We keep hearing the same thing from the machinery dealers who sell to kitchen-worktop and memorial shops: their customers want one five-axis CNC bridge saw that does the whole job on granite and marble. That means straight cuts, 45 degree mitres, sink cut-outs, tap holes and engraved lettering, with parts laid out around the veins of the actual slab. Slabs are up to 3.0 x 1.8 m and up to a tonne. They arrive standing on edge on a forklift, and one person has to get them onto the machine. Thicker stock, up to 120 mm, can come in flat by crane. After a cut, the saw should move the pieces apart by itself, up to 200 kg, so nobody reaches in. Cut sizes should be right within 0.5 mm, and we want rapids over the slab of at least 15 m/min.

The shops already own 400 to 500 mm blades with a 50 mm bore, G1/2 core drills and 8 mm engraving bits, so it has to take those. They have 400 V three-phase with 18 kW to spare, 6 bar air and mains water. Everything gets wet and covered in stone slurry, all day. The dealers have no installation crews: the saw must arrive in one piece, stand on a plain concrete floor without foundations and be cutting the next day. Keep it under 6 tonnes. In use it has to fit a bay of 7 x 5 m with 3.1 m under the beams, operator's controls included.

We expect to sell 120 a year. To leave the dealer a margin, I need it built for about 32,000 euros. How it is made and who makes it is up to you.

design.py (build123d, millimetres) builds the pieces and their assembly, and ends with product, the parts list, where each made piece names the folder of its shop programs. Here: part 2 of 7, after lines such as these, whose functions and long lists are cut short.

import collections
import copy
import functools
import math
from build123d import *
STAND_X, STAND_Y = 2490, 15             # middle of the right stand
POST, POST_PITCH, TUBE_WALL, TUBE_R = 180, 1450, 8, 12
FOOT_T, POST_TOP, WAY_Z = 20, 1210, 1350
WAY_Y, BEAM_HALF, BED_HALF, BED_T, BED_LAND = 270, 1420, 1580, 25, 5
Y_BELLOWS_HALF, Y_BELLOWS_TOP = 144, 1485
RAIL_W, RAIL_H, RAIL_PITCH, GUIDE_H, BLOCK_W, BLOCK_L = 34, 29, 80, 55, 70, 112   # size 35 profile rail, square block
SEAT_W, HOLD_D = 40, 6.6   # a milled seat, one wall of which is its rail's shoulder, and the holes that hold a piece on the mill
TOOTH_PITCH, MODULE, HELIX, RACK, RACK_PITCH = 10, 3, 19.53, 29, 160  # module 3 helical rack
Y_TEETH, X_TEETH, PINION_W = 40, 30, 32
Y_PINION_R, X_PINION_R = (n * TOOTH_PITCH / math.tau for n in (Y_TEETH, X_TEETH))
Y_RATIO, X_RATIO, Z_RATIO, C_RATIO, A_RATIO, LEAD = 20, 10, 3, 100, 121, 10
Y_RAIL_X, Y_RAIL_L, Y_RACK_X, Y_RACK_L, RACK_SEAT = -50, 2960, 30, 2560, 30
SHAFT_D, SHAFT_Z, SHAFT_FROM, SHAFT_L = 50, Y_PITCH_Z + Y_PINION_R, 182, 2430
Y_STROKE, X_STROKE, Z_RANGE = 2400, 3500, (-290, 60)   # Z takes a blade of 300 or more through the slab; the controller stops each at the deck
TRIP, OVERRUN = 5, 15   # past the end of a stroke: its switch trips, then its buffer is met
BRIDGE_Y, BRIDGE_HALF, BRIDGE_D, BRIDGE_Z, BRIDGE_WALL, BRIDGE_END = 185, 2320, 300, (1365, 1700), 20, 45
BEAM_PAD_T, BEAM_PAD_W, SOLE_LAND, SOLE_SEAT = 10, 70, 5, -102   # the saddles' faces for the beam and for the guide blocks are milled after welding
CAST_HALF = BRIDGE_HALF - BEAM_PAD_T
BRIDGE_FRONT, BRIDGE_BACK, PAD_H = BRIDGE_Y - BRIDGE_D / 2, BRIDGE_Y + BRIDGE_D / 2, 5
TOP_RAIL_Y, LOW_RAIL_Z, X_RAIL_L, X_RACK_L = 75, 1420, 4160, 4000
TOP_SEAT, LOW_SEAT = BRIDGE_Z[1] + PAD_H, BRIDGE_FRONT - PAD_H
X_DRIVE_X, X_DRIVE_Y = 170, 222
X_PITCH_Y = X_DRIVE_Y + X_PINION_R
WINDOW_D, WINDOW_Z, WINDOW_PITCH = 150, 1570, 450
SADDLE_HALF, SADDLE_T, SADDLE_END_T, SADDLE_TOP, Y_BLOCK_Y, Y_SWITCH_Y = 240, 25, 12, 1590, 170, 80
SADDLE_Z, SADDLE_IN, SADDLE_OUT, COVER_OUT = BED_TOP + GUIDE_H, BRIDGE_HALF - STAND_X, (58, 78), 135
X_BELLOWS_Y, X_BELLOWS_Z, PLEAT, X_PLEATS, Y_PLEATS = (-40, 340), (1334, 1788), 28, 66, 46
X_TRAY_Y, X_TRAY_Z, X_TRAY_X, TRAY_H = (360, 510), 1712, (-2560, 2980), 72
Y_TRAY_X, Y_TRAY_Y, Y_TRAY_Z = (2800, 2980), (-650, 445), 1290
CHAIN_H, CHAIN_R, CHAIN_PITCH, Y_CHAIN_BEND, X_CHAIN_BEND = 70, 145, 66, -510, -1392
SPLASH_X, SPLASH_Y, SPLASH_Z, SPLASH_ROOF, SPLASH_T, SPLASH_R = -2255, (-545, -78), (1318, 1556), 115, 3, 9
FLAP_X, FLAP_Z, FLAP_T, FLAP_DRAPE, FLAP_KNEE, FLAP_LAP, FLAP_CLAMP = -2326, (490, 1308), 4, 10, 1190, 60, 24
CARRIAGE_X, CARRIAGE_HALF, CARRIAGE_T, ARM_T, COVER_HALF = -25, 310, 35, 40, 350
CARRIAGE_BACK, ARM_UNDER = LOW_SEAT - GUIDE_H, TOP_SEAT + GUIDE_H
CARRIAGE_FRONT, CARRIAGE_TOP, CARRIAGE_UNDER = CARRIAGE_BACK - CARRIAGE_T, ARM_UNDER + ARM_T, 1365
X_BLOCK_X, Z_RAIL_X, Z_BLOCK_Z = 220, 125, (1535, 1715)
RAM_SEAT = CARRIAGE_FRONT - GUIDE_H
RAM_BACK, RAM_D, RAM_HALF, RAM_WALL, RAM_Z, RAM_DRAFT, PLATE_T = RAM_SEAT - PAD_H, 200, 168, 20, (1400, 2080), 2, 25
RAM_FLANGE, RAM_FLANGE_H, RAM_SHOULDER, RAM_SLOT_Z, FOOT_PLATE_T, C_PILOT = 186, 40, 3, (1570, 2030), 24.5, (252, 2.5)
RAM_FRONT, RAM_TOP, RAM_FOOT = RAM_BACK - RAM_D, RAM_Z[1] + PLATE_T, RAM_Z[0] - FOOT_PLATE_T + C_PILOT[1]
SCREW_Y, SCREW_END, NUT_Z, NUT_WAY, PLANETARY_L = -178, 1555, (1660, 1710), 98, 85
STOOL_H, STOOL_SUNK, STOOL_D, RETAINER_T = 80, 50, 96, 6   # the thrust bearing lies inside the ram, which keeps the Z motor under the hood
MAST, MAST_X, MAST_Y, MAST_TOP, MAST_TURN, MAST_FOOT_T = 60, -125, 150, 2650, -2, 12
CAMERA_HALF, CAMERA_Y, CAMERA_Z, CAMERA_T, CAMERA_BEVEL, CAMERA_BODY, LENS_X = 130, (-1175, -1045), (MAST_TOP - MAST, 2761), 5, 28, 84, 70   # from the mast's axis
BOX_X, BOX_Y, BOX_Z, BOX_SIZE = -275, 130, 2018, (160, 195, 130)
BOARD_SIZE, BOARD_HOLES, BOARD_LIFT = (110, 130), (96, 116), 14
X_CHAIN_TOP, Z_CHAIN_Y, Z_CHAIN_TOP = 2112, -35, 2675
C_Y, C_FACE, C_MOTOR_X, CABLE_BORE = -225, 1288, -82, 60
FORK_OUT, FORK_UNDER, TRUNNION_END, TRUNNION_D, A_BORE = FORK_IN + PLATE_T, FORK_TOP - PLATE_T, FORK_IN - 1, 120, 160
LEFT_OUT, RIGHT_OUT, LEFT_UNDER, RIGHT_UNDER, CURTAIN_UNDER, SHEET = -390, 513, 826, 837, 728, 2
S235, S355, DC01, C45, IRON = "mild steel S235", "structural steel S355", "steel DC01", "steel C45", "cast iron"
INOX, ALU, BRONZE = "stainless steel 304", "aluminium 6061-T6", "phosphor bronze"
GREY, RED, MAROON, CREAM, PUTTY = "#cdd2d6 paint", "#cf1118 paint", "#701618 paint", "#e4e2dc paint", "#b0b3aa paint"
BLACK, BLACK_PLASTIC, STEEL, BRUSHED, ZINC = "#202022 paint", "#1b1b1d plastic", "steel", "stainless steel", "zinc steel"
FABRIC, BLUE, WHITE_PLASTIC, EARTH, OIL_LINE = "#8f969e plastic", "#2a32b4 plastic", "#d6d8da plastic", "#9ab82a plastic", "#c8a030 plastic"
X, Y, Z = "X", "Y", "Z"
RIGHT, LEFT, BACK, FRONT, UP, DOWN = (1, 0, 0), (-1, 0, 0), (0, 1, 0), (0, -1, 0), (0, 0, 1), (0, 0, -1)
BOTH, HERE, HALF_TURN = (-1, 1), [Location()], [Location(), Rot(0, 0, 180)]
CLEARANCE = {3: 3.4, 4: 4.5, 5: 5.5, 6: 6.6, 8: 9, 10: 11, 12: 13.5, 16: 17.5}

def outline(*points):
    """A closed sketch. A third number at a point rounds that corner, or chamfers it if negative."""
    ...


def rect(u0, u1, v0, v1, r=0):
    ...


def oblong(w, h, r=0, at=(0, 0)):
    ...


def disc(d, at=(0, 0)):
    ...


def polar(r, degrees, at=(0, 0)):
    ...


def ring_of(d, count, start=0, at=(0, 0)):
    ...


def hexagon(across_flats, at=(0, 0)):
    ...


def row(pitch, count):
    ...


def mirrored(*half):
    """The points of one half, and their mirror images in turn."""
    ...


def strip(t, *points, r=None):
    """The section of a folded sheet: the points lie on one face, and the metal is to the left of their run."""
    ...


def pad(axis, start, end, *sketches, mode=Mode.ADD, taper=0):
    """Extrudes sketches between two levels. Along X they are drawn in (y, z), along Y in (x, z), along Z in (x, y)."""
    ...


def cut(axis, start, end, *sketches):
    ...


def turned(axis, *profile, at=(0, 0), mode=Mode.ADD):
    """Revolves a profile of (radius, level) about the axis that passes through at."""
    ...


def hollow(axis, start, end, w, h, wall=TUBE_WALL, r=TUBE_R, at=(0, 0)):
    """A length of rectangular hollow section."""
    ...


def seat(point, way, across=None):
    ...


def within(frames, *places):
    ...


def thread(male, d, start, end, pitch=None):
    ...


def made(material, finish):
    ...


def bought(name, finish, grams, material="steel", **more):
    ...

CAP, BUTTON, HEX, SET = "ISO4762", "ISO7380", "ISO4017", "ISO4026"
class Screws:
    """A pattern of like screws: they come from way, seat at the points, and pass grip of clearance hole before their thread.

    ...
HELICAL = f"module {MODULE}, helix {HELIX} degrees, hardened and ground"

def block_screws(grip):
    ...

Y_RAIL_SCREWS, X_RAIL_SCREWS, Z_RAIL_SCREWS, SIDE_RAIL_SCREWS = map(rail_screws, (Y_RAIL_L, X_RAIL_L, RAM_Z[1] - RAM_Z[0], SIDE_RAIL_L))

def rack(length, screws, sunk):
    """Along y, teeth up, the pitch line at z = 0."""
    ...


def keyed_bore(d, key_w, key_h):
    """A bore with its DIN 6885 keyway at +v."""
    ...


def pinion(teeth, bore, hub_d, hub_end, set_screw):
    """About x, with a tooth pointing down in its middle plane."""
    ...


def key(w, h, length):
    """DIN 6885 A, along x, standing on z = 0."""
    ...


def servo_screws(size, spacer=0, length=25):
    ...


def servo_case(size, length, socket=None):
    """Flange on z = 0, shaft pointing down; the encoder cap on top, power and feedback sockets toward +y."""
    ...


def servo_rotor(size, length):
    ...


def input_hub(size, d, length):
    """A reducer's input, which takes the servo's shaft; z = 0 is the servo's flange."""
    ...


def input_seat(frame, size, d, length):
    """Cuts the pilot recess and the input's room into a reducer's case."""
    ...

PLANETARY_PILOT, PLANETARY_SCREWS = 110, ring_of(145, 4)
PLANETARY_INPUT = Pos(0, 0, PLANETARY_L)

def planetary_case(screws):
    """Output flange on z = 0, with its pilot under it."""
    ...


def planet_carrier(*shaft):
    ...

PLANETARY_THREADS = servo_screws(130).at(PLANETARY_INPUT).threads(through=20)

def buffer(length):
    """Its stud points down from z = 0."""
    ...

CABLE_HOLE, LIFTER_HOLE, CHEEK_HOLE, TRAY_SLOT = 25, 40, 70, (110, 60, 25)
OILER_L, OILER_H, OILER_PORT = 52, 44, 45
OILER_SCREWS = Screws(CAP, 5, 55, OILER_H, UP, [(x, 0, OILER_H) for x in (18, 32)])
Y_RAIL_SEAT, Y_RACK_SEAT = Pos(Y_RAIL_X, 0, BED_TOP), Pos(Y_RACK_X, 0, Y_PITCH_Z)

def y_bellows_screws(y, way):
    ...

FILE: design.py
# ================================================================ bellows and drag chains (bought)
def pleats(axis, start, end, pitch, section):
    """A pleated skin; section(inset) is its sketch, so far inside the crests."""
    count = 2 * round(abs(end - start) / pitch)
    plane, way = {X: (Plane.YZ, 1), Y: (Plane.XZ, -1), Z: (Plane.XY, 1)}[axis]
    folds = [plane.offset(way * (start + (end - start) * k / count)) * section(k % 2).outer_wire() for k in range(count + 1)]
    return Solid.make_loft(folds, ruled=True)


def y_bellows(start, end):
    def arch(inner, t=3):
        half, top = Y_BELLOWS_HALF - inner * PLEAT, Y_BELLOWS_TOP - inner * PLEAT
        return outline(*mirrored((half, top), (half, WAY_Z), (half - t, WAY_Z), (half - t, top - t))[::-1])

    with BuildPart() as p:
        add(pleats(Y, start + 2, end - 2, (end - start) / Y_PLEATS, arch))
        frame = outline(*mirrored((Y_BELLOWS_HALF, Y_BELLOWS_TOP + 18), (Y_BELLOWS_HALF, WAY_Z), (115, WAY_Z), (115, 1454)))
        for y, way in ((start, BACK), (end, FRONT)):
            pad(Y, y, y + 2 * way[1], frame)
            y_bellows_screws(y, way).clear()
    return p.part


def x_bellows_screws(x, way, sheet=0):
    back, top = X_BELLOWS_Y[1], X_BELLOWS_Z[1]
    return Screws(BUTTON, 5, 12, 2 + sheet, way, [(x + 2 * way[0], y, top + 9) for y in (190, back - 20)], nut=sheet > 0)


def x_bellows(start, end):
    (front, back), (under, top), lip = X_BELLOWS_Y, X_BELLOWS_Z, 25

    def hook(inner, t=3):
        y, low, high = front + inner * PLEAT, under + inner * (PLEAT - 3), top - inner * PLEAT
        return outline((back, high), (y, high), (y, low), (lip, low), (lip, low + t), (y + t, low + t), (y + t, high - t), (back, high - t))

    with BuildPart() as p:
        add(pleats(X, start + 2, end - 2, (end - start) / X_PLEATS, hook))
        frame = outline((back, top + 18), (170, top + 18), (150, top), (front, top), (front, under), (lip, under), (lip, under + 29), (-8, under + 29), (-8, top - 32), (back, top - 32))
        for x, way in ((start, RIGHT), (end, LEFT)):
            pad(X, x, x + 2 * way[0], frame)
            x_bellows_screws(x, way).clear()
    return p.part


def drag_chain(axis, sides, points, floors, screws):
    """Links along a centre line that turns at its second and third points. Each end is a bracket with a floor on the side given."""
    line = Wire.combine([e for e in outline(points[0], *[(*q, CHAIN_R - 0.01) for q in points[1:3]], *points[3:]).edges()
                         if (e.center() - (Vector(*points[0]) + Vector(*points[-1])) / 2).length > 1])[0]
    count, inset = round(line.length / CHAIN_PITCH), CHAIN_H / 2 / line.length
    pins = [line.position_at(inset + (1 - 2 * inset) * k / count) for k in range(count + 1)]
    links = [Location((a + b) / 2, math.degrees(math.atan2(b.Y - a.Y, b.X - a.X))) for a, b in zip(pins, pins[1:])]
    span = (pins[1] - pins[0]).length
    cheeks = Sketch() + [link * oblong(span + 30, CHAIN_H - 1, -9) for link in links] - [disc(16, (q.X, q.Y)) for q in pins[1:-1]]
    bars = [link * oblong(26, 5, at=(0, side * (CHAIN_H / 2 - 4))) for link in links[1:-1] for side in BOTH]
    ends = [Location(a, math.degrees(math.atan2(b[1] - a[1], b[0] - a[0]))) for a, b in (points[:2], points[:-3:-1])]
    with BuildPart() as p:
        for side, way in zip(sides, (1, -1)):
            pad(axis, side, side + 8 * way, *cheeks.faces(), *[end * rect(0, 80, -CHAIN_H / 2, CHAIN_H / 2) for end in ends])
        pad(axis, sides[0] + 4, sides[1] - 4, *bars, *[end * rect(0, 80, side * CHAIN_H / 2, side * (CHAIN_H / 2 - 6)) for end, side in zip(ends, floors)])
        for pattern in screws:
            pattern.clear()
    return p.part


def chain_screws(length, way, face, across, sheet=0):
    """Two screws through a chain's end bracket into the face that it lies on."""
    return Screws(CAP, 6, length, 6 + sheet, way, [Vector(face) + Vector(way) * 6 + Vector(across) * 34 * side for side in BOTH], nut=sheet > 0)


BELLOWS = "concertina way cover, coated fabric on PVC stiffeners"
Y_CHAIN_X, X_CHAIN_Y, Y_CHAIN_END, X_CHAIN_END = (2810, 2970), (380, 490), X_TRAY_Y[0] - 10, CARRIAGE_X + BOX_X + 90
Y_CHAIN_START, X_CHAIN_START = Y_CHAIN_END + WAY_Y - BRIDGE_Y, X_CHAIN_END - CARRIAGE_X   # fixed at the middle of the travel
Z_CHAIN_ENDS = (2250, 2280)
TOWER_Y = Z_CHAIN_Y + 2 * CHAIN_R + CHAIN_H / 2
Y_CHAIN_FOOT_SCREWS = chain_screws(20, UP, (sum(Y_CHAIN_X) / 2, Y_CHAIN_START - 30, Y_TRAY_Z + 3), RIGHT, sheet=3)
Y_CHAIN_HEAD_SCREWS = chain_screws(16, UP, (sum(Y_CHAIN_X) / 2, Y_CHAIN_END - 40, X_TRAY_Z), RIGHT)
X_CHAIN_FOOT_SCREWS = chain_screws(20, UP, (X_CHAIN_START - 30, sum(X_CHAIN_Y) / 2, X_TRAY_Z + 3), BACK, sheet=3)
X_CHAIN_HEAD_SCREWS = chain_screws(12, UP, (X_CHAIN_END - CARRIAGE_X - 30, sum(X_CHAIN_Y) / 2, X_CHAIN_TOP - CHAIN_H / 2), BACK)
Z_CHAIN_FOOT_SCREWS = chain_screws(20, FRONT, (0, TOWER_Y, Z_CHAIN_ENDS[1] + 30), RIGHT, sheet=4)
Z_CHAIN_HEAD_SCREWS = chain_screws(12, BACK, (0, Z_CHAIN_Y - CHAIN_H / 2, Z_CHAIN_ENDS[0] + 30), RIGHT)
TRAY_BRACKET_SCREWS = Screws(CAP, 8, 30, 12, UP, [(x, BRIDGE_BACK - 16, X_TRAY_Z) for x in (-25, 25)])
CARRIAGE = Pos(CARRIAGE_X, 0)


@bought(BELLOWS, FABRIC, 2500, "fabric")
def make_pleated_bellows_front():
    return y_bellows(-BED_HALF, BRIDGE_Y - SADDLE_HALF - WAY_Y)


@bought(BELLOWS, FABRIC, 2600, "fabric")
def make_pleated_bellows_rear():
    return y_bellows(BRIDGE_Y + SADDLE_HALF - WAY_Y, BED_HALF)


@bought(BELLOWS, FABRIC, 6000, "fabric")
def make_pleated_bellows_left():
    return x_bellows(-BRIDGE_HALF, CARRIAGE_X - COVER_HALF)


@bought(BELLOWS, FABRIC, 6000, "fabric")
def make_pleated_bellows_right():
    return x_bellows(CARRIAGE_X + COVER_HALF, BRIDGE_HALF)


Y_CHAIN_LOW, X_CHAIN_LOW, Y_CHAIN_TOP = Y_TRAY_Z + 3 + CHAIN_H / 2, X_TRAY_Z + 3 + CHAIN_H / 2, X_TRAY_Z + CHAIN_H / 2
Y_CHAIN_LINE = ((Y_CHAIN_START, Y_CHAIN_LOW), (Y_CHAIN_BEND, Y_CHAIN_LOW), (Y_CHAIN_BEND, Y_CHAIN_LOW + 2 * CHAIN_R - 14), (Y_CHAIN_END - 150, Y_CHAIN_TOP), (Y_CHAIN_END, Y_CHAIN_TOP))
X_CHAIN_LINE = ((X_CHAIN_START, X_CHAIN_LOW), (X_CHAIN_BEND, X_CHAIN_LOW), (X_CHAIN_BEND, X_CHAIN_LOW + 2 * CHAIN_R - 6), (X_CHAIN_END - 150, X_CHAIN_TOP), (X_CHAIN_END, X_CHAIN_TOP))
Z_CHAIN_LINE = ((Z_CHAIN_Y + 2 * CHAIN_R, Z_CHAIN_ENDS[1]), (Z_CHAIN_Y + 2 * CHAIN_R, Z_CHAIN_TOP), (Z_CHAIN_Y, Z_CHAIN_TOP), (Z_CHAIN_Y, Z_CHAIN_ENDS[0]))


@bought("polyamide drag chain 57 x 144, R145, with end brackets", BLACK_PLASTIC, 4200, "PA6")
def make_flexible_drag_chain_y():
    return drag_chain(X, Y_CHAIN_X, Y_CHAIN_LINE, (1, 1), (Y_CHAIN_FOOT_SCREWS, Y_CHAIN_HEAD_SCREWS))


@bought("polyamide drag chain 57 x 94, R145, with end brackets", BLACK_PLASTIC, 3500, "PA6")
def make_flexible_drag_chain_x():
    return drag_chain(Y, X_CHAIN_Y, X_CHAIN_LINE, (1, 1), (X_CHAIN_FOOT_SCREWS, X_CHAIN_HEAD_SCREWS.at(CARRIAGE)))


@bought("polyamide drag chain 57 x 140, R145, with end brackets", BLACK_PLASTIC, 2000, "PA6")
def make_flexible_drag_chain_z():
    return drag_chain(X, (-78, 78), Z_CHAIN_LINE, (-1, 1), (Z_CHAIN_FOOT_SCREWS, Z_CHAIN_HEAD_SCREWS))


# ================================================================ bridge
SADDLES = [Pos(STAND_X, BRIDGE_Y), Pos(-STAND_X, BRIDGE_Y) * Rot(0, 0, 180)]   # +x points outward
SADDLE_WALLS = [Pos(side * (BRIDGE_HALF + SADDLE_T / 2), 0) for side in (1, -1)]
SADDLE_ENDS = [Pos(0, end * (SADDLE_HALF - SADDLE_END_T / 2)) for end in BOTH]
Y_BLOCKS = [Y_RAIL_SEAT * Pos(0, end * Y_BLOCK_Y) for end in BOTH]
Y_BLOCK_SCREWS = block_screws(SADDLE_T).at(*Y_BLOCKS)
BEAM_BOLT_Y, BEAM_BOLT_Z = (-112, 112), (1402, 1615, 1665)
BEAM_BOLT_AT = [(BRIDGE_Y + y, z) for y in BEAM_BOLT_Y for z in BEAM_BOLT_Z]
BEAM_BOLTS = Screws(CAP, 16, 60, SADDLE_T + BEAM_PAD_T, RIGHT, [(BRIDGE_HALF + SADDLE_T, y - BRIDGE_Y, z) for y, z in BEAM_BOLT_AT])
BEAM_ENDS, SHAFT_WAY = within([Pos(0, BRIDGE_Y)], *HALF_TURN), 90
BEAM_PADS = within(BEAM_ENDS, *[Pos(0, y) for y in BEAM_BOLT_Y])
BEARING_BOLTS = Screws(HEX, 16, 35, 17, RIGHT, [(SADDLE_OUT[1] + 17, y, SHAFT_Z) for y in (-78.5, 78.5)])
SADDLE_COVER_SCREWS = [Screws(BUTTON, 6, 12, SHEET, (0, end, 0), [(x, end * (SADDLE_HALF + SHEET), 1522) for x in (-110, 100)]) for end in BOTH]
SADDLE_BELLOWS_SCREWS = y_bellows_screws(SADDLE_HALF, BACK)
Y_SWITCHES = [Pos(-POST / 2 - 4, end * Y_SWITCH_Y, SADDLE_Z + SADDLE_T) for end in (1, -1)]
X_RAIL_SEATS = [Pos(0, TOP_RAIL_Y, TOP_SEAT) * Rot(0, 0, 90), seat((0, LOW_SEAT, LOW_RAIL_Z), FRONT, UP)]
X_RACK_SEAT = seat((0, X_PITCH_Y, TOP_SEAT + RACK / 2), FRONT, UP)
X_RACK_SCREWS = Screws(CAP, 8, 35, 20, RIGHT, [(5.5, y, -15) for y in row(RACK_PITCH, 25)])
TRAY_BRACKETS = [Pos(x, 0) for x in row(1400, 4)]
X_SWITCH, DOG_L, DOG_W, DOG_H = Pos(110, 125, CARRIAGE_TOP), 40, 20, 42
X_DOGS = [Pos(X_SWITCH.position.X + end * (X_STROKE / 2 + TRIP + DOG_L / 2), X_SWITCH.position.Y, TOP_SEAT) for end in BOTH]
DOG_SCREW = Screws(CAP, 6, 45, DOG_H - 10, UP, [(0, 0, DOG_H - 10)])
X_BUFFER, X_BUFFER_L = (160, 1735), BRIDGE_HALF - CARRIAGE_HALF - X_STROKE // 2 - OVERRUN
Y_DRIVE = Pos(0, BRIDGE_Y, SHAFT_Z)
Y_GEARBOX_FOOT = BRIDGE_Z[0] + BRIDGE_WALL + PAD_H
Y_GEARBOX_SCREWS = Screws(CAP, 12, 40, BRIDGE_WALL + PAD_H, DOWN, [(x, BRIDGE_Y + y, BRIDGE_Z[0]) for x in (-55, 55) for y in (-55, 55)])
Y_MOTOR = seat((0, BRIDGE_BACK + 25, SHAFT_Z), BACK, RIGHT) * Rot(0, 0, -90)
Y_DROP_X = 200
Y_INPUT_L = Y_MOTOR.position.Y - BRIDGE_Y - 50.1
Y_REDUCER = f"bevel planetary reducer {Y_RATIO}:1, double output shaft"
SHAFT_KEY = Pos(STAND_X + Y_RACK_X - 16, 0, SHAFT_D / 2 - 5.5)
Y_OILER = seat((SADDLE_OUT[0], 0, SHAFT_Z), LEFT, (0, *polar(1, 35))) * Pos(Y_PINION_R + MODULE, 0)
TRAY_BUSH = Pos(Y_DROP_X + 20, sum(X_TRAY_Y) / 2 + 20, X_TRAY_Z + 3)
CROSS_SHAFTS = within([Y_DRIVE], *HALF_TURN)
Y_PINIONS = within(SADDLES, Pos(Y_RACK_X, 0, SHAFT_Z))
Y_PINION_SCREW = Screws(SET, 8, 12, 0, BACK, [(-32, SHAFT_D / 2 + 12, 0)])
COUPLINGS = [Y_DRIVE * Pos(side * (SHAFT_FROM - 2), 0) for side in (1, -1)]
SPLASH_MID = sum(SPLASH_Y) / 2
SPLASH_SCREWS = Screws(CAP, 8, 20, SPLASH_T, FRONT, [(-BRIDGE_HALF - SADDLE_T / 2, SPLASH_Y[1], z) for z in (1380, 1510)])
HANGER_SCREWS = Screws(BUTTON, 6, 16, 2 * SPLASH_T, RIGHT, [(SPLASH_X, SPLASH_MID + y, SPLASH_Z[0] + 20) for y in row(95, 5)], nut=True)
FLAP_SCREWS = Screws(BUTTON, 6, 25, 2 * (FLAP_T + SPLASH_T), RIGHT, [(FLAP_X + 2 * FLAP_T + SPLASH_T, SPLASH_MID + y, FLAP_Z[1] - FLAP_CLAMP / 2) for y in row(124, 4)], nut=True)


def bridge_outside(top=BRIDGE_Z[1]):
    """The beam's outer section, drafted from a parting at the lower rail."""
    def inset(z):
        return abs(z - LOW_RAIL_Z) * math.tan(math.radians(1))

    half = [(BRIDGE_D / 2 - inset(z), z, r) for z, r in ((BRIDGE_Z[0], 8), (LOW_RAIL_Z, 0), (top, 4))]
    return Pos(BRIDGE_Y, 0) * outline(*mirrored(*half))


def cast_pad(u0, u1, face, height):
    """The section of a raised seat on a face at this v, with drafted and filleted flanks."""
    sunk = face - math.copysign(1, height)
    return outline((u0 - 6, sunk), (u1 + 6, sunk), (u1 + 6, face), (u1 + 1, face, 3), (u1, face + height), (u0, face + height), (u0 - 1, face, 3), (u0 - 6, face))


def bridge_pads(stock=0):
    """Seats for the rails, the rack and the switch dogs."""
    top, half = BRIDGE_Z[1], CAST_HALF
    for y0, y1 in ((TOP_RAIL_Y - 22, X_SWITCH.position.Y + 15), (X_PITCH_Y + 5, X_PITCH_Y + 30)):
        pad(X, -half, half, cast_pad(y0, y1, top, PAD_H + stock))
    ridge = [(LOW_SEAT - stock, LOW_RAIL_Z)] if stock else []
    pad(X, -half, half, outline((BRIDGE_FRONT + 3, LOW_RAIL_Z + 26), (LOW_SEAT - stock / 5, LOW_RAIL_Z + 19), *ridge, (LOW_SEAT - stock / 5, LOW_RAIL_Z - 19), (BRIDGE_FRONT + 3, LOW_RAIL_Z - 26)))


@functools.cache
def bridge_room():
    """The cored inside: bays between ribs, the way for the cross shaft, the windows, and the hatch for the Y drive."""
    low, high, inner = BRIDGE_Z[0] + BRIDGE_WALL, BRIDGE_Z[1] - BRIDGE_WALL - 8, BRIDGE_D / 2 - BRIDGE_WALL - 4
    ribs = (-CAST_HALF + BRIDGE_END - 8, -3 * WINDOW_PITCH, -WINDOW_PITCH, WINDOW_PITCH, 3 * WINDOW_PITCH, CAST_HALF - BRIDGE_END + 8)
    with BuildPart() as p:
        for start, end in zip(ribs, ribs[1:]):
            pad(X, start + 8, end - 8, rect(BRIDGE_Y - inner, BRIDGE_Y + inner, low, high, 15))
        fillet(p.faces().filter_by(Axis.X).edges(), 8)
        pad(X, -CAST_HALF, CAST_HALF, rect(BRIDGE_Y - 75, BRIDGE_Y + 75, 1410, 1590, 40))
        pad(Y, BRIDGE_FRONT - 1, BRIDGE_FRONT + 40, *[disc(WINDOW_D, (x, WINDOW_Z)) for x in row(WINDOW_PITCH, 10)])
        pad(Y, BRIDGE_BACK - 40, BRIDGE_BACK + 1, rect(-290, 290, Y_GEARBOX_FOOT - 1, 1610, 25))
        cut(Z, low, Y_GEARBOX_FOOT, oblong(160, 160, 10, (0, BRIDGE_Y)))
    return p.part


@made(IRON, CREAM)
def make_bridge_beam():
    with BuildPart() as p:
        pad(X, -CAST_HALF, CAST_HALF, bridge_outside())
        bridge_pads()
        add(bridge_room(), mode=Mode.SUBTRACT)
        X_RAIL_SCREWS.at(X_RAIL_SEATS[0]).tap()
        X_RAIL_SCREWS.at(X_RAIL_SEATS[1]).tap()
        X_RACK_SCREWS.at(X_RACK_SEAT).tap()
        BEAM_BOLTS.at(*BEAM_ENDS).tap()
        TRAY_BRACKET_SCREWS.at(*TRAY_BRACKETS).tap()
        DOG_SCREW.at(*X_DOGS).tap()
        Y_GEARBOX_SCREWS.clear()
    return p.part


@bought(f"rack {RACK} x {RACK} x {X_RACK_L}, {HELICAL}", STEEL, 22500)
def make_x_rack():
    return rack(X_RACK_L, X_RACK_SCREWS, 9)


@made(S235, ZINC)
def make_switch_dog():
    with BuildPart() as p:
        pad(X, -DOG_L / 2, DOG_L / 2, rect(-DOG_W / 2, DOG_W / 2, 0, DOG_H))
        DOG_SCREW.clear(sunk=10, d=11)
    return p.part


@made(S235, RED)
def make_saddle_wall():
    """Bears the beam's end on its pads, and takes the X bellows."""
    with BuildPart() as p:
        (_, back), (under, top) = X_BELLOWS_Y, X_BELLOWS_Z
        front, rear, half = SPLASH_Y[1] + 3, BRIDGE_Y + SADDLE_HALF, SADDLE_T / 2
        pad(X, -half, half, outline((front, under), (back + 10, under), (rear, SADDLE_Z), (rear, SADDLE_TOP + 10), (back + 10, 1690), (back + 10, top + 20, 8),
                                    (160, top + 20), (140, top), (X_BELLOWS_Y[0] - 5, top), (front, SADDLE_TOP + 10)))
        cut(X, -half, half, disc(SHAFT_WAY, (BRIDGE_Y, SHAFT_Z)), disc(10, X_BUFFER), *[disc(CLEARANCE[16], at) for at in BEAM_BOLT_AT])
        x_bellows_screws(half, RIGHT).tap(through=SADDLE_T)
        SPLASH_SCREWS.at(SADDLE_WALLS[1].inverse()).tap()
    return p.part


@made(S235, CREAM)
def make_beam_pad():
    """Two are welded to a saddle's wall, then milled square to the seat of the guide blocks and drilled."""
    with BuildPart() as p:
        pad(X, CAST_HALF, BRIDGE_HALF, rect(-BEAM_PAD_W / 2, BEAM_PAD_W / 2, *BRIDGE_Z))
        cut(X, CAST_HALF, BRIDGE_HALF, *[disc(CLEARANCE[16], (0, z)) for z in BEAM_BOLT_Z])
    return p.part


@made(S235, CREAM)
def make_saddle_sole():
    """One seat for both guide blocks is milled along the welded and stress-relieved saddle."""
    with BuildPart() as p:
        half, under = SADDLE_HALF - SADDLE_END_T, SADDLE_Z - SOLE_LAND
        pad(Y, -half, half, rect(SADDLE_IN + SADDLE_T, 0, under, SADDLE_Z + SADDLE_T))
        cut(Y, -half, half, rect(SOLE_SEAT, 0, under, SADDLE_Z))
        Y_BLOCK_SCREWS.clear()
        cut(Z, under, SADDLE_Z + SADDLE_T, *[disc(12, tuple(s.position)[:2]) for s in Y_SWITCHES])
    return p.part


@made(S235, CREAM)
def make_saddle_cheek():
    with BuildPart() as p:
        half = SADDLE_HALF - SADDLE_END_T
        pad(X, *SADDLE_OUT, rect(-half, half, SADDLE_Z, SADDLE_TOP))
        cut(X, *SADDLE_OUT, disc(66, (0, SHAFT_Z)))
        BEARING_BOLTS.tap(through=20)   # the bearing floats 0.75 on its bolts, which sets the mesh
        OILER_SCREWS.at(Y_OILER).tap()
    return p.part


@made(S235, RED)
def make_saddle_end():
    """Ties wall, sole and cheek together and takes a Y bellows. It straddles the trough, and lets the cutter run out of the sole's seat."""
    with BuildPart() as p:
        inner, out, half = SADDLE_IN + SADDLE_T, Y_BELLOWS_HALF, SADDLE_END_T / 2
        pad(Y, -half, half, outline((inner, WAY_Z), (-104, WAY_Z), (-104, 1440), (52, 1440), (52, 1414), (104, 1414), (104, WAY_Z), (out, WAY_Z),
                                    (out, 1505), (COVER_OUT - SHEET, 1505), (COVER_OUT - SHEET, SADDLE_TOP), (inner, SADDLE_TOP)))
        for pattern in (SADDLE_COVER_SCREWS[1], SADDLE_BELLOWS_SCREWS):
            pattern.at(SADDLE_ENDS[1].inverse()).tap(through=SADDLE_END_T)
    return p.part


SADDLE_COVER_LINE = mirrored((SADDLE_HALF + SHEET, 1508), (SADDLE_HALF + SHEET, 1598), (125, 1698))


@made(DC01, RED)
def make_saddle_cover():
    with BuildPart() as p:
        pad(X, SADDLE_IN + SADDLE_T + 1, COVER_OUT - SHEET, strip(SHEET, *SADDLE_COVER_LINE))
        for pattern in SADDLE_COVER_SCREWS:
            pattern.clear()
    return p.part


@made(DC01, RED)
def make_saddle_cover_side():
    with BuildPart() as p:
        first, *roof, last = SADDLE_COVER_LINE
        half = SADDLE_HALF - SADDLE_END_T - 2
        skirt = mirrored((-half, first[1]), (-half, WAY_Z + 16, 6))   # guards pinion and rack
        pad(X, COVER_OUT - SHEET, COVER_OUT, outline(first, *[(*q, 2 * SHEET) for q in roof], last, *skirt))
    return p.part


INSERT_SCREW = Screws(SET, 6, 6, 0, UP, [(SADDLE_OUT[1] + 39, 0, SHAFT_Z + SHAFT_D / 2 + 6)])
FLANGE_BEARING = "flanged ball bearing unit UCFL210"


@bought(FLANGE_BEARING, "#27408b paint", 1600, "cast iron")
def make_flange_bearing_housing():
    with BuildPart() as p:
        x = SADDLE_OUT[1]
        pad(X, x, x + 17, outline((125, SHAFT_Z, 22), (0, SHAFT_Z + 64, 56), (-125, SHAFT_Z, 22), (0, SHAFT_Z - 64, 56)))
        turned(X, (0, x), (56, x), (52, x + 34, 5), (0, x + 34), at=(0, SHAFT_Z))
        turned(X, (0, x), (31.05, x), (31.05, x + 9.95), (38.05, x + 9.95), (38.05, x + 30.05), (31.05, x + 30.05), (31.05, x + 38), (0, x + 38), at=(0, SHAFT_Z), mode=Mode.SUBTRACT)
        BEARING_BOLTS.clear()
    return p.part


@bought(FLANGE_BEARING, STEEL, 600, threads=INSERT_SCREW.threads(through=6))
def make_flange_bearing_insert():
    with BuildPart() as p:
        x = SADDLE_OUT[1]
        turned(X, (SHAFT_D / 2, x + 1), (31, x + 1), (31, x + 10), (38, x + 10), (38, x + 30), (31, x + 30), (31, x + 44), (SHAFT_D / 2, x + 44), at=(0, SHAFT_Z))
        INSERT_SCREW.tap(through=7)
    return p.part


@made(C45, STEEL)
def make_cross_shaft():
    with BuildPart() as p:
        pad(X, SHAFT_FROM, SHAFT_FROM + SHAFT_L, disc(SHAFT_D))
        cut(SHAFT_KEY, 0, 10, oblong(63, 14, 7))
    return p.part


@bought("parallel key DIN 6885 A 14x9x63", STEEL, 58)
def make_shaft_key():
    return key(14, 9, 63)


@bought(f"keyless shrink-disc clamp coupling for {SHAFT_D} shafts, 1400 N m", "blackened steel", 4200)
def make_shaft_coupling():
    """Clamps at any angle, so that the two pinions are phased to square the bridge."""
    with BuildPart() as p:
        turned(X, *[(r, x) for x, r in mirrored((70, SHAFT_D / 2), (70, 34), (62, 34), (62, 55), (32, 55), (32, 34))])
        for end in BOTH:
            pad(X, end * 62, end * 67, *[hexagon(10, at) for at in ring_of(90, 8)])
    return p.part


@bought(f"pinion, {Y_TEETH} teeth, keyed bore {SHAFT_D}, {HELICAL}", "blackened steel", 3400, threads=Y_PINION_SCREW.threads(through=12))
def make_y_pinion():
    return pinion(Y_TEETH, keyed_bore(SHAFT_D, 14, 3.8), 74, -48, Y_PINION_SCREW)


@bought(Y_REDUCER, "#3c4650 paint", 15000, "cast iron", threads=Y_GEARBOX_SCREWS.threads() + servo_screws(130).at(Y_MOTOR).threads(through=20))
def make_y_reducer_case():
    with BuildPart() as p:
        pad(X, -75, 75, rect(BRIDGE_Y - 75, BRIDGE_Y + 75, Y_GEARBOX_FOOT, SHAFT_Z + 75, -6))
        pad(X, -88, 88, disc(100, (BRIDGE_Y, SHAFT_Z)))
        pad(Y_MOTOR, -110, 0, disc(116))
        pad(Y_MOTOR, -20, 0, oblong(130, 130, -6))
        input_seat(Y_MOTOR, 130, 50, Y_INPUT_L)
        turned(X, (0, -88), (25.05, -88), (25.05, -30.1), (51, -30.1), (51, 30.1), (25.05, 30.1), (25.05, 88), (0, 88), at=(BRIDGE_Y, SHAFT_Z), mode=Mode.SUBTRACT)
        Y_GEARBOX_SCREWS.tap()
        servo_screws(130).at(Y_MOTOR).tap(through=20)
    return p.part


@bought(Y_REDUCER, STEEL, 7500)
def make_y_reducer_output():
    with BuildPart() as p:
        half = SHAFT_FROM - 4
        turned(X, *[(r, x) for x, r in mirrored((half, 0), (half, SHAFT_D / 2), (25, SHAFT_D / 2), (25, 50))])
    return p.part


@bought(Y_REDUCER, STEEL, 1500)
def make_y_reducer_input():
    return input_hub(130, 50, Y_INPUT_L)


Y_SERVO = "AC servo motor 1.1 kW, 7 N m, 1500 rpm, 130 flange, absolute encoder"


@bought(Y_SERVO, BLACK, 5500, "aluminium")
def make_y_servo():
    return servo_case(130, 180)

@bought(Y_SERVO, STEEL, 2200)
def make_y_servo_rotor():
    return servo_rotor(130, 180)


def tray_section(sides, floor):
    return strip(3, (sides[0], floor + TRAY_H), (sides[0], floor), (sides[1], floor), (sides[1], floor + TRAY_H))


@made(DC01, RED)
def make_x_chain_tray():
    with BuildPart() as p:
        pad(X, X_TRAY_X[0], 0, tray_section(X_TRAY_Y, X_TRAY_Z))
        X_CHAIN_FOOT_SCREWS.clear()
    return p.part


@made(DC01, RED)
def make_cable_tray():
    with BuildPart() as p:
        pad(X, 0, X_TRAY_X[1], tray_section(X_TRAY_Y, X_TRAY_Z))
        cut(Y, X_TRAY_Y[0], X_TRAY_Y[0] + 10, rect(Y_CHAIN_X[0] - 90, X_TRAY_X[1], X_TRAY_Z, X_TRAY_Z + TRAY_H))   # cables from the Y chain
        cut(TRAY_BUSH, -3, 0, oblong(*TRAY_SLOT))   # down to the Y servo
    return p.part


@made(S235, RED)
def make_tray_bracket():
    with BuildPart() as p:
        pad(Z, BRIDGE_Z[1], X_TRAY_Z, rect(-45, 45, BRIDGE_BACK - 30, X_TRAY_Y[1] - 8, 5))
        TRAY_BRACKET_SCREWS.clear()
    return p.part


@made(S235, RED)
def make_chain_lug():
    with BuildPart() as p:
        pad(Z, BRIDGE_Z[1], X_TRAY_Z, rect(*Y_CHAIN_X, Y_CHAIN_END - 80, X_TRAY_Y[1] - 8, 5))
        Y_CHAIN_HEAD_SCREWS.tap(through=12)
    return p.part


@bought(f"polyurethane end buffer 36 x {X_BUFFER_L} on a steel stem, M10", BLACK_PLASTIC, 750, threads=[thread(True, 10, (0, 0, 0), (0, 0, -12))])
def make_x_buffer():
    return buffer(X_BUFFER_L)


def splash_end(*outer):
    """Closes an end of the splash hood: a gusset under its roof, with these corners on its outer side."""
    low, high = SPLASH_Z
    return outline((SPLASH_X + 14, low), (SPLASH_X + SPLASH_ROOF, high + SPLASH_T), *outer)


@made(INOX, "#6d6f6e paint")
def make_splash_gusset():
    """The rear one reaches out to the saddle's wall, and carries the hood."""
    with BuildPart() as p:
        (low, high), ear = SPLASH_Z, -BRIDGE_HALF - SADDLE_T
        pad(Y, SPLASH_Y[1], SPLASH_Y[1] + SPLASH_T, splash_end((ear, high + SPLASH_T), (ear, low)))
        SPLASH_SCREWS.clear()
    return p.part


@made(INOX, "#6d6f6e paint")
def make_splash_front_gusset():
    with BuildPart() as p:
        (low, high), outside = SPLASH_Z, SPLASH_X - SPLASH_T
        pad(Y, SPLASH_Y[0] - SPLASH_T, SPLASH_Y[0], splash_end((outside, high + SPLASH_T, SPLASH_R + SPLASH_T), (outside, low)))
    return p.part


@made(INOX, "#6d6f6e paint")
def make_splash_wall():
    with BuildPart() as p:
        low, high = SPLASH_Z
        pad(Y, *SPLASH_Y, strip(SPLASH_T, (SPLASH_X, low), (SPLASH_X, high), (SPLASH_X + SPLASH_ROOF, high), r=SPLASH_R))
        HANGER_SCREWS.clear()
    return p.part


@made(INOX, "#6d6f6e paint")
def make_flap_hanger():
    """Steps out from the hood's foot, so that the flap hangs close to the stand."""
    with BuildPart() as p:
        wall, step = SPLASH_X - SPLASH_T, FLAP_Z[1] + 4
        pad(Y, *SPLASH_Y, strip(SPLASH_T, (FLAP_X, FLAP_Z[1] - FLAP_CLAMP - 2), (FLAP_X, step), (wall, step), (wall, SPLASH_Z[0] + 36)))
        HANGER_SCREWS.clear()
        FLAP_SCREWS.clear()
    return p.part


def flap_leaf(side):
    """Full width under the clamp strip; below, it tapers to its own side of the flap and laps over its fellow."""
    (low, high), (away, edge) = FLAP_Z, SPLASH_Y[::side]
    return outline((edge, high), (away, high), (away, FLAP_KNEE), (SPLASH_MID - side * FLAP_LAP / 2, low, 5), (edge, low, 5))


@made("rubber", "#e02a1c plastic")
def make_splash_flap():
    """The front leaf, which falls in a fold clear of the rear one."""
    with BuildPart() as p:
        (low, high), x = FLAP_Z, FLAP_X + FLAP_T
        pad(Y, *SPLASH_Y, strip(FLAP_T, (x, high), (x, high - FLAP_CLAMP - 10), (x + FLAP_DRAPE, FLAP_KNEE + 20), (x + FLAP_DRAPE, low), r=100))
        pad(X, FLAP_X, SPLASH_X, flap_leaf(-1), mode=Mode.INTERSECT)
        FLAP_SCREWS.clear()
    return p.part


@made("rubber", "#e02a1c plastic")
def make_rear_splash_flap():
    with BuildPart() as p:
        pad(X, FLAP_X, FLAP_X + FLAP_T, flap_leaf(1))
        FLAP_SCREWS.clear()
    return p.part


@made(INOX, BRUSHED)
def make_flap_strip():
    with BuildPart() as p:
        face = FLAP_X + 2 * FLAP_T
        pad(X, face, face + SPLASH_T, rect(*SPLASH_Y, FLAP_Z[1] - FLAP_CLAMP, FLAP_Z[1], 3))
        FLAP_SCREWS.clear()
    return p.part


# ================================================================ carriage
X_BLOCKS = [[Pos(side * X_BLOCK_X, 0) * rail_seat for side in BOTH] for rail_seat in X_RAIL_SEATS]
X_TOP_SCREWS, X_LOW_SCREWS = block_screws(ARM_T).at(*X_BLOCKS[0]), block_screws(CARRIAGE_T).at(*X_BLOCKS[1])
Z_RAIL_SEATS = [seat((side * Z_RAIL_X, RAM_SEAT, sum(RAM_Z) / 2), BACK, RIGHT) for side in BOTH]
Z_BLOCKS = [seat((side * Z_RAIL_X, RAM_SEAT, z), BACK, RIGHT) for side in BOTH for z in Z_BLOCK_Z]
Z_BLOCK_SCREWS = block_screws(CARRIAGE_T).at(*Z_BLOCKS)
X_DRIVE = Pos(X_DRIVE_X, X_DRIVE_Y, CARRIAGE_TOP)
X_MOTOR = X_DRIVE * PLANETARY_INPUT
X_REDUCER_SCREWS = Screws(CAP, 8, 30, 12, UP, [(*at, 12) for at in PLANETARY_SCREWS])
X_PINION = seat((X_DRIVE_X, X_DRIVE_Y, TOP_SEAT + RACK / 2), FRONT, UP)
X_PINION_SCREW = Screws(SET, 8, 12, 0, BACK, [(26, 28, 0)])
X_KEY = X_PINION * Pos(9, 0, 11)
X_REDUCER, Z_REDUCER = f"planetary reducer {X_RATIO}:1, keyed output shaft", f"planetary reducer {Z_RATIO}:1, hollow keyed output"
NUT_BRACKET_SCREWS = Screws(CAP, 10, 40, 22, FRONT, [(x, CARRIAGE_FRONT - 22, z) for x in (-63, 63) for z in (NUT_Z[0] + 13, NUT_Z[1] - 13)])
NUT_SCREWS = Screws(CAP, 8, 30, 14, UP, [(*polar(39, a, (0, SCREW_Y)), NUT_Z[1] + 14) for a in (45, 90, 135, 225, 270, 315)])
SIDE_COVER_SCREWS = [Screws(BUTTON, 6, 16, 3, FRONT, [(side * 298, CARRIAGE_FRONT - 3, z) for z in (1410, 1590, 1770)]) for side in BOTH]
METER_X, METER_Z, METER_L = -290, (1545, 1690), 26
METER_STUDS = Screws(SET, 6, 10, 3, FRONT, [(METER_X, CARRIAGE_FRONT - 3, z) for z in METER_Z])
MAST_SCREWS = Screws(CAP, 10, 30, MAST_FOOT_T, UP, [(x, y, CARRIAGE_TOP + MAST_FOOT_T) for x in (-225, 55) for y in (165, 255)])
LUBRICATOR_SCREWS = Screws(CAP, 6, 16, 4, UP, [(282, y, CARRIAGE_TOP + 4) for y in (145, 315)])
Z_SWITCHES, SWITCH_WAY = [seat((x, CARRIAGE_BACK, z), BACK) for x, z in ((0, 1500), (-68, 1745))], (0, 15)   # for the top and the bottom of the stroke
X_OILER = seat((X_DRIVE_X, X_DRIVE_Y, ARM_UNDER), DOWN, (*polar(1, 225), 0)) * Pos(X_PINION_R + MODULE, 0)
BUFFER_D, Z_BUFFER_L, Z_TOP_BUFFER_L = 30, RAM_Z[1] + Z_RANGE[0] - OVERRUN - NUT_Z[1], NUT_Z[0] - RAM_SLOT_Z[0] - Z_RANGE[1] - OVERRUN
Z_BUFFERS = [seat((side * BUFFER_D, RAM_BACK + 21, NUT_Z[1]), UP) for side in BOTH]          # under the ram's head plate
Z_TOP_BUFFERS = [seat((side * BUFFER_D, RAM_BACK - 10, NUT_Z[0]), DOWN) for side in BOTH]    # over the foot of its slot
BUFFER_STUD = Screws(SET, 8, 12, 0, UP, [(0, 0, 0)])
BOX = seat((BOX_X, BOX_Y, BOX_Z), LEFT, FRONT)
BOX_SCREWS = Screws(CAP, 5, 16, 6, DOWN, [(0, y, -6) for y in (-78, 78)])
BOX_LID_Z, GLANDS = BOX_SIZE[2] - 25, [(x, z) for z in (35, 72) for x in row(36, 3)]
BOX_LID_SCREWS = Screws(CAP, 4, 35, 25, UP, [(x * (BOX_SIZE[0] / 2 - 9), y * (BOX_SIZE[1] / 2 - 9), BOX_SIZE[2]) for x in BOTH for y in BOTH])
BOARD_SCREWS = Screws(CAP, 3, 8, 1.6, UP, [(x * BOARD_HOLES[0] / 2, y * BOARD_HOLES[1] / 2, 1.6) for x in BOTH for y in BOTH])
BOARD = Pos(0, 0, BOARD_LIFT)
BOOM, LENS_AT = Pos(MAST_X, MAST_Y) * Rot(0, 0, MAST_TURN), (LENS_X, sum(CAMERA_Y) / 2)
CAMERA_SCREWS = Screws(CAP, 5, 16, CAMERA_T, DOWN, [(*at, CAMERA_Z[0]) for at in ring_of(CAMERA_BODY, 4, 45, LENS_AT)])
CAMERA_HOOD_SCREWS = Screws(BUTTON, 5, 8, SHEET, BACK, [(x, CAMERA_Y[1], CAMERA_Z[1] - 30) for x in (-80, 80)])
CARRIAGE_REAR = BRIDGE_BACK
STRIKER_L, STRIKER = 70, 40
STRIKERS = [Pos(side * (CARRIAGE_HALF - STRIKER_L / 2), X_BUFFER[0], ARM_UNDER) for side in BOTH]
STRIKER_SCREWS = Screws(CAP, 10, 55, STRIKER, DOWN, [(x, 0, -STRIKER) for x in (-17, 17)])


def carriage_section():
    """A hook: the plate hangs before the beam and the arm reaches over it."""
    return outline((CARRIAGE_FRONT, CARRIAGE_UNDER, 8), (CARRIAGE_BACK, CARRIAGE_UNDER), (CARRIAGE_BACK, ARM_UNDER, 4), (CARRIAGE_REAR, ARM_UNDER),
                   (CARRIAGE_REAR, CARRIAGE_TOP), (CARRIAGE_FRONT, CARRIAGE_TOP, -10))


def carriage_plan(start=CARRIAGE_FRONT, end=CARRIAGE_REAR):
    """Its sides are drafted from the front face."""
    return outline(*mirrored(*[(CARRIAGE_HALF - (y - CARRIAGE_FRONT) * math.tan(math.radians(1)), y) for y in (start, end)]))


@made(IRON, CREAM)
def make_carriage():
    with BuildPart() as p:
        pad(X, -CARRIAGE_HALF, CARRIAGE_HALF, carriage_section())
        pad(Z, CARRIAGE_UNDER, CARRIAGE_TOP, carriage_plan(), mode=Mode.INTERSECT)
        cut(X_DRIVE, -ARM_T, 0, disc(PLANETARY_PILOT))
        cut(Z, ARM_UNDER, CARRIAGE_TOP, disc(14, SWITCH_WAY))
        cut(X_SWITCH, -ARM_T, 0, disc(12))
        for switch in Z_SWITCHES:
            cut(switch, -CARRIAGE_T, 0, disc(12))
        cut(X_OILER, -ARM_T, 0, disc(7, (OILER_PORT, 0)))
        for pattern in (X_TOP_SCREWS, X_LOW_SCREWS, Z_BLOCK_SCREWS):
            pattern.clear()
        for pattern in (X_REDUCER_SCREWS.at(X_DRIVE), NUT_BRACKET_SCREWS, MAST_SCREWS, LUBRICATOR_SCREWS, STRIKER_SCREWS.at(*STRIKERS), OILER_SCREWS.at(X_OILER), METER_STUDS, *SIDE_COVER_SCREWS):
            pattern.tap()
    return p.part


@made(S235, ZINC)
def make_striker():
    """Meets an X buffer, which would otherwise pass under the arm."""
    with BuildPart() as p:
        pad(X, -STRIKER_L / 2, STRIKER_L / 2, rect(-STRIKER / 2, STRIKER / 2, -STRIKER, 0))
        STRIKER_SCREWS.clear()
    return p.part


def carriage_cover(side):
    """Closes the carriage's flank and takes an X bellows."""
    (_, back), (under, top), front, x = X_BELLOWS_Y, X_BELLOWS_Z, CARRIAGE_FRONT - 3, side * COVER_HALF
    with BuildPart() as p:
        pad(Z, under, top, strip(3, *((side * 255, front), (x, front), (x, -10))[::side]))
        flank = outline((-50, under), (25, under), (25, under + 28), (-10, under + 28), (-10, top - 28), (back, top - 28), (back, top + 18), (170, top + 18), (150, top), (-50, top))
        pad(X, x, x - side * 3, flank)
        SIDE_COVER_SCREWS[side > 0].clear()
        if side < 0:
            METER_STUDS.clear()
        x_bellows_screws(x, (side, 0, 0), 3).clear()
    return p.part


@made(DC01, RED)
def make_left_carriage_cover():
    return carriage_cover(-1)


@made(DC01, RED)
def make_right_carriage_cover():
    return carriage_cover(1)


@bought("brass metering elbow for 4 mm oil line, with M6 foot", "brass", 18, "brass", threads=[thread(True, 6, (0, 0, 0), (0, 0, -METER_STUDS.length))])
def make_oil_meter():
    with BuildPart() as p:
        turned(Z, (0, -METER_STUDS.length), (3, -METER_STUDS.length, -0.6), (3, 0), (0, 0))
        pad(Z, 0, 10, oblong(12, 12, -1))
        pad(X, 6, METER_L, disc(8, (0, 5)))
        pad(X, METER_L - 10, METER_L - 3, hexagon(9, (0, 5)))
    return p.part


@bought(f"pinion, {X_TEETH} teeth, keyed bore 32, {HELICAL}", "blackened steel", 1900, threads=X_PINION_SCREW.threads(through=12))
def make_x_pinion():
    return pinion(X_TEETH, keyed_bore(32, 10, 3.3), 56, 36, X_PINION_SCREW)


@bought("parallel key DIN 6885 A 10x8x40", STEEL, 23)
def make_pinion_key():
    return key(10, 8, 40)


@bought(X_REDUCER, "aluminium", 4500, "aluminium", threads=PLANETARY_THREADS)
def make_x_reducer_case():
    return planetary_case(X_REDUCER_SCREWS)


@bought(X_REDUCER, STEEL, 2300)
def make_x_reducer_output():
    with BuildPart() as p:
        tip, shoulder = (X_PINION.position.Z + x - CARRIAGE_TOP for x in (-PINION_W / 2, 36))
        planet_carrier((0, tip), (16, tip, -1), (16, shoulder), (22.5, shoulder))
        cut(X_DRIVE.inverse() * X_KEY, 0, 8, oblong(40, 10, 5))
    return p.part


@bought(X_REDUCER, STEEL, 400)
def make_x_reducer_input():
    return input_hub(130, 50, 45)


X_SERVO = "AC servo motor 2 kW, 9.6 N m, 2000 rpm, 130 flange, absolute encoder"


@bought(X_SERVO, BLACK, 7000, "aluminium")
def make_x_servo():
    return servo_case(130, 215)


@bought(X_SERVO, STEEL, 3000)
def make_x_servo_rotor():
    return servo_rotor(130, 215)


@made(S355, CREAM)
def make_nut_bracket():
    with BuildPart() as p:
        face, web = CARRIAGE_FRONT, CARRIAGE_FRONT - 22
        pad(Z, *NUT_Z, outline(*mirrored((74, face), (74, web), (51, web, 3), (51, SCREW_Y - 52, 48))))
        cut(Z, *NUT_Z, disc(63, (0, SCREW_Y)))
        NUT_BRACKET_SCREWS.clear()
        NUT_SCREWS.tap()
        BUFFER_STUD.at(*Z_BUFFERS, *Z_TOP_BUFFERS).tap()
    return p.part


def stud_buffer(length):
    with BuildPart() as p:
        turned(Z, (0, -BUFFER_STUD.length), (4, -BUFFER_STUD.length, -0.6), (4, 0), (BUFFER_D / 2, 0), (BUFFER_D / 2, length, 4), (0, length))
    return p.part


BUFFER_THREADS = [thread(True, 8, (0, 0, 0), (0, 0, -BUFFER_STUD.length))]


@bought(f"polyurethane buffer {BUFFER_D} x {Z_BUFFER_L} on a steel base, M8", BLACK_PLASTIC, 70, threads=BUFFER_THREADS)
def make_z_buffer():
    return stud_buffer(Z_BUFFER_L)


@bought(f"polyurethane buffer {BUFFER_D} x {Z_TOP_BUFFER_L} on a steel base, M8", BLACK_PLASTIC, 30, threads=BUFFER_THREADS)
def make_z_top_buffer():
    return stud_buffer(Z_TOP_BUFFER_L)


BALL_SCREW = f"ball screw 40 x {LEAD}, ends machined, with preloaded flange nut"


@bought(BALL_SCREW, STEEL, 1500)
def make_ball_nut():
    with BuildPart() as p:
        top = NUT_Z[1]
        turned(Z, (20.05, top - 79), (31.48, top - 79, -1), (31.48, top), (46.5, top), (46.5, top + 14), (20.05, top + 14), at=(0, SCREW_Y))
        NUT_SCREWS.clear()
    return p.part


@bought("automatic lubricator 24 V, 0.5 l, with metering block", "#2a3234 plastic", 1300, "PA6")
def make_lubricator():
    with BuildPart() as p:
        pad(Z, CARRIAGE_TOP, CARRIAGE_TOP + 4, rect(264, 300, 135, 325, 4))
        pad(X, 262, 312, rect(162, 298, CARRIAGE_TOP + 45, CARRIAGE_TOP + 135, 10))
        pad(Z, CARRIAGE_TOP, CARRIAGE_TOP + 45, rect(264, 285, 170, 290))
        pad(Z, CARRIAGE_TOP + 135, CARRIAGE_TOP + 150, disc(26, (297, 190)))
        LUBRICATOR_SCREWS.clear()
    return p.part


@made(S235, RED)
def make_mast_foot():
    with BuildPart() as p:
        pad(Z, CARRIAGE_TOP, CARRIAGE_TOP + MAST_FOOT_T, outline((BOX_X - 6, 140), (-190, 140), (-190, 108), (78, 108), (78, 345), (BOX_X - 6, 345)))
        MAST_SCREWS.clear()
    return p.part


MAST_BUSH = seat((-MAST / 2, 0, 1880), LEFT)
MAST_MITRE = seat((0, 0, MAST_TOP - MAST / 2), (0, -1, 1), RIGHT)


@made(S235, RED)
def make_mast():
    with BuildPart() as p:
        hollow(Z, CARRIAGE_TOP + MAST_FOOT_T, MAST_TOP + 10, MAST, MAST, wall=4, r=6)
        cut(MAST_MITRE, 0, 100, oblong(200, 200))
        cut(MAST_BUSH, -4, 0, disc(CABLE_HOLE))
    return p.part


@made(S235, RED)
def make_boom():
    with BuildPart() as p:
        hollow(Y, CAMERA_Y[1] - SHEET, 40, MAST, MAST, wall=4, r=6, at=(0, MAST_TOP - MAST / 2))
        cut(MAST_MITRE, -100, 0, oblong(200, 200))
    return p.part


@made(S235, RED)
def make_camera_floor():
    with BuildPart() as p:
        front, back = CAMERA_Y[0] + SHEET + 1, CAMERA_Y[1] - SHEET
        low, high = CAMERA_Z
        pad(X, 3 - CAMERA_HALF, CAMERA_HALF - 3, strip(CAMERA_T, (front, low), (back, low), (back, high - 8)))
        cut(Z, low, low + CAMERA_T, disc(62, LENS_AT))
        cut(Y, back - CAMERA_T, back, disc(26, (0, low + 40)))
        CAMERA_SCREWS.clear()
        CAMERA_HOOD_SCREWS.tap(through=CAMERA_T)
    return p.part


@made(S235, RED)
def make_camera_strap():
    """Carries the boom's underside on beneath the middle of the camera box."""
    with BuildPart() as p:
        pad(Y, CAMERA_Y[0] + 10, CAMERA_Y[1] + 60, rect(-MAST / 2, MAST / 2, CAMERA_Z[0] - 6, CAMERA_Z[0]))
    return p.part


CAMERA_LINE = ((CAMERA_Y[1], CAMERA_Z[1] - 45), (CAMERA_Y[1], CAMERA_Z[1]), (CAMERA_Y[0] + CAMERA_BEVEL, CAMERA_Z[1]), (CAMERA_Y[0], CAMERA_Z[1] - CAMERA_BEVEL), (CAMERA_Y[0], CAMERA_Z[0]))


@made(DC01, RED)
def make_camera_hood():
    with BuildPart() as p:
        pad(X, SHEET - CAMERA_HALF, CAMERA_HALF - SHEET, strip(SHEET, *CAMERA_LINE))
        CAMERA_HOOD_SCREWS.clear()
    return p.part


@made(DC01, RED)
def make_camera_hood_side():
    with BuildPart() as p:
        _, *roof, last = CAMERA_LINE
        pad(X, 0, SHEET, outline((CAMERA_Y[1], CAMERA_Z[0]), *[(*q, 2 * SHEET) for q in roof], last))
    return p.part


@bought("slab camera 20 MP with wide-angle lens, GigE, 24 V", BLACK_PLASTIC, 750, "aluminium", threads=CAMERA_SCREWS.threads())
def make_camera():
    with BuildPart() as p:
        floor = CAMERA_Z[0] + CAMERA_T
        pad(Z, floor, floor + 65, oblong(CAMERA_BODY, CAMERA_BODY, 6, LENS_AT))
        turned(Z, (0, floor - 10), (22, floor - 10), (22, floor - 16), (29, floor - 16), (29, floor), (0, floor), at=LENS_AT)
        CAMERA_SCREWS.tap()
    return p.part


@made(S235, BLACK)
def make_chain_tower():
    with BuildPart() as p:
        pad(Z, CARRIAGE_TOP + MAST_FOOT_T, Z_CHAIN_ENDS[1] + 80, strip(4, *mirrored((-72, TOWER_Y + 42), (-72, TOWER_Y))))
        cut(Y, TOWER_Y, TOWER_Y + 4, oblong(104, 120, 12, (0, X_CHAIN_TOP + 25)))   # cables
        Z_CHAIN_FOOT_SCREWS.clear()
    return p.part


@made(S235, GREY)
def make_box_bracket():
    with BuildPart() as p:
        foot, low, high = CARRIAGE_TOP + MAST_FOOT_T, BOX_Z - 98, BOX_Z + 98
        shelf = X_CHAIN_TOP - CHAIN_H / 2
        pad(X, BOX_X, BOX_X + 6, outline((150, foot), (335, foot), (X_CHAIN_Y[1] + 10, shelf - 70), (X_CHAIN_Y[1] + 10, shelf), (300, shelf), (230, high), (BOX_Y - 80, high, 6), (BOX_Y - 80, low, 6), (150, low - 20)))
        BOX_SCREWS.at(BOX).clear()
    return p.part


@made(S235, GREY)
def make_chain_shelf():
    with BuildPart() as p:
        top = X_CHAIN_TOP - CHAIN_H / 2
        pad(Z, top - 6, top, rect(BOX_X + 6, X_CHAIN_END - CARRIAGE_X, *X_CHAIN_Y))
        X_CHAIN_HEAD_SCREWS.tap(through=6)
    return p.part


JUNCTION_BOX = "ABS junction box 160 x 195 x 130, IP66, with cable glands"


@bought(JUNCTION_BOX, "#c4c5c3 plastic", 420, "ABS", threads=BOX_SCREWS.threads() + BOX_LID_SCREWS.threads() + BOARD_SCREWS.at(BOARD).threads())
def make_junction_box():
    with BuildPart() as p:
        w, h, _ = BOX_SIZE
        pad(Z, 0, BOX_LID_Z, oblong(w, h, 8))
        cut(Z, 3, BOX_LID_Z, oblong(w - 6, h - 6, 5))
        for pattern, d, top in ((BOX_LID_SCREWS, 15, BOX_LID_Z), (BOARD_SCREWS, 7, BOARD_LIFT), (BOX_SCREWS, 12, BOARD_LIFT)):
            pad(Z, 0, top, *[disc(d, tuple(s.position)[:2]) for s in pattern.places])
        pad(Y, -h / 2, -h / 2 - 20, *[hexagon(24, at) for at in GLANDS])
        cut(Y, 3 - h / 2, -h / 2 - 20, *[disc(10, at) for at in GLANDS])
        for pattern in (BOX_SCREWS, BOX_LID_SCREWS, BOARD_SCREWS.at(BOARD)):
            pattern.tap()
    return p.part


@bought("lid for the " + JUNCTION_BOX, "#c4c5c3 plastic", 150, "ABS")
def make_junction_lid():
    with BuildPart() as p:
        w, h, d = BOX_SIZE
        pad(Z, BOX_LID_Z, d, oblong(w, h, 8))
        cut(Z, BOX_LID_Z, d - 3, oblong(w - 6, h - 6, -22))
        BOX_LID_SCREWS.clear()
    return p.part


@made("FR4", "green plastic")
def make_sensor_board():
    with BuildPart() as p:
        pad(Z, 0, 1.6, oblong(*BOARD_SIZE))
        cut(Z, 0, 1.6, *[disc(3.2, tuple(s.position)[:2]) for s in BOARD_SCREWS.places])
    return p.part


# ================================================================ ram
RAM_BOLT_X, RAM_BOLT_Y, DOWEL_D, DOWEL_L = RAM_FLANGE - 26, [RAM_BACK - 90 + y for y in row(65, 3)], 16, 32
RAM_END_AT = [(side * RAM_BOLT_X, y) for side in BOTH for y in RAM_BOLT_Y]
RAM_TOP_SCREWS = Screws(CAP, 10, 45, PLATE_T, UP, [(*at, RAM_TOP) for at in RAM_END_AT])
RAM_FOOT_SCREWS = Screws(CAP, 12, 50, FOOT_PLATE_T, DOWN, [(*at, RAM_Z[0] - FOOT_PLATE_T) for at in RAM_END_AT])
DOWEL_AT = [(side * RAM_BOLT_X, (RAM_BOLT_Y[1] + RAM_BOLT_Y[1 + side]) / 2) for side in BOTH]
DOWEL_LINE = math.degrees(math.atan2(DOWEL_AT[1][1] - DOWEL_AT[0][1], 2 * RAM_BOLT_X))
RAM_SEATS = [side * (Z_RAIL_X + (RAIL_W - SEAT_W) / 2) for side in BOTH]
RAM_WAY = (100, RAM_FRONT + 60)
STOOL = Pos(0, SCREW_Y, RAM_TOP - STOOL_SUNK)
Z_DRIVE = STOOL * Pos(0, 0, STOOL_H)
Z_MOTOR = Z_DRIVE * PLANETARY_INPUT * Rot(0, 0, -90)
Z_REDUCER_SCREWS = Screws(CAP, 8, 60, 12 + STOOL_H - STOOL_SUNK, UP, [(*at, 12) for at in PLANETARY_SCREWS])
RETAINER_SCREWS = Screws(CAP, 5, 16, RETAINER_T, DOWN, [(*at, -RETAINER_T) for at in ring_of(79, 6)])
SCREW_KEY = seat((8, 0, STOOL_H + 12), RIGHT, UP)
C_MOTOR = Pos(C_MOTOR_X, C_Y, RAM_FOOT) * Rot(0, 0, -90)
C_CASE_SCREWS = Screws(CAP, 10, 45, 28, DOWN, [(*polar(116, a, (0, C_Y)), RAM_FOOT - 28) for a in (0, 45, 90, 125, 235, 270, 315)])
NECK_SCREWS = Screws(CAP, 12, 80, C_FACE - FORK_UNDER, DOWN, [(*at, FORK_UNDER) for at in ring_of(140, 8, 22.5, (0, C_Y))])
Z_DOGS = [seat((switch.position.X, RAM_BACK, switch.position.Z - end - math.copysign(TRIP + DOG_W / 2, end)), BACK, RIGHT) for switch, end in zip(Z_SWITCHES, Z_RANGE[::-1])]
Z_CHAIN_FACE = Z_CHAIN_Y - CHAIN_H / 2 - 6
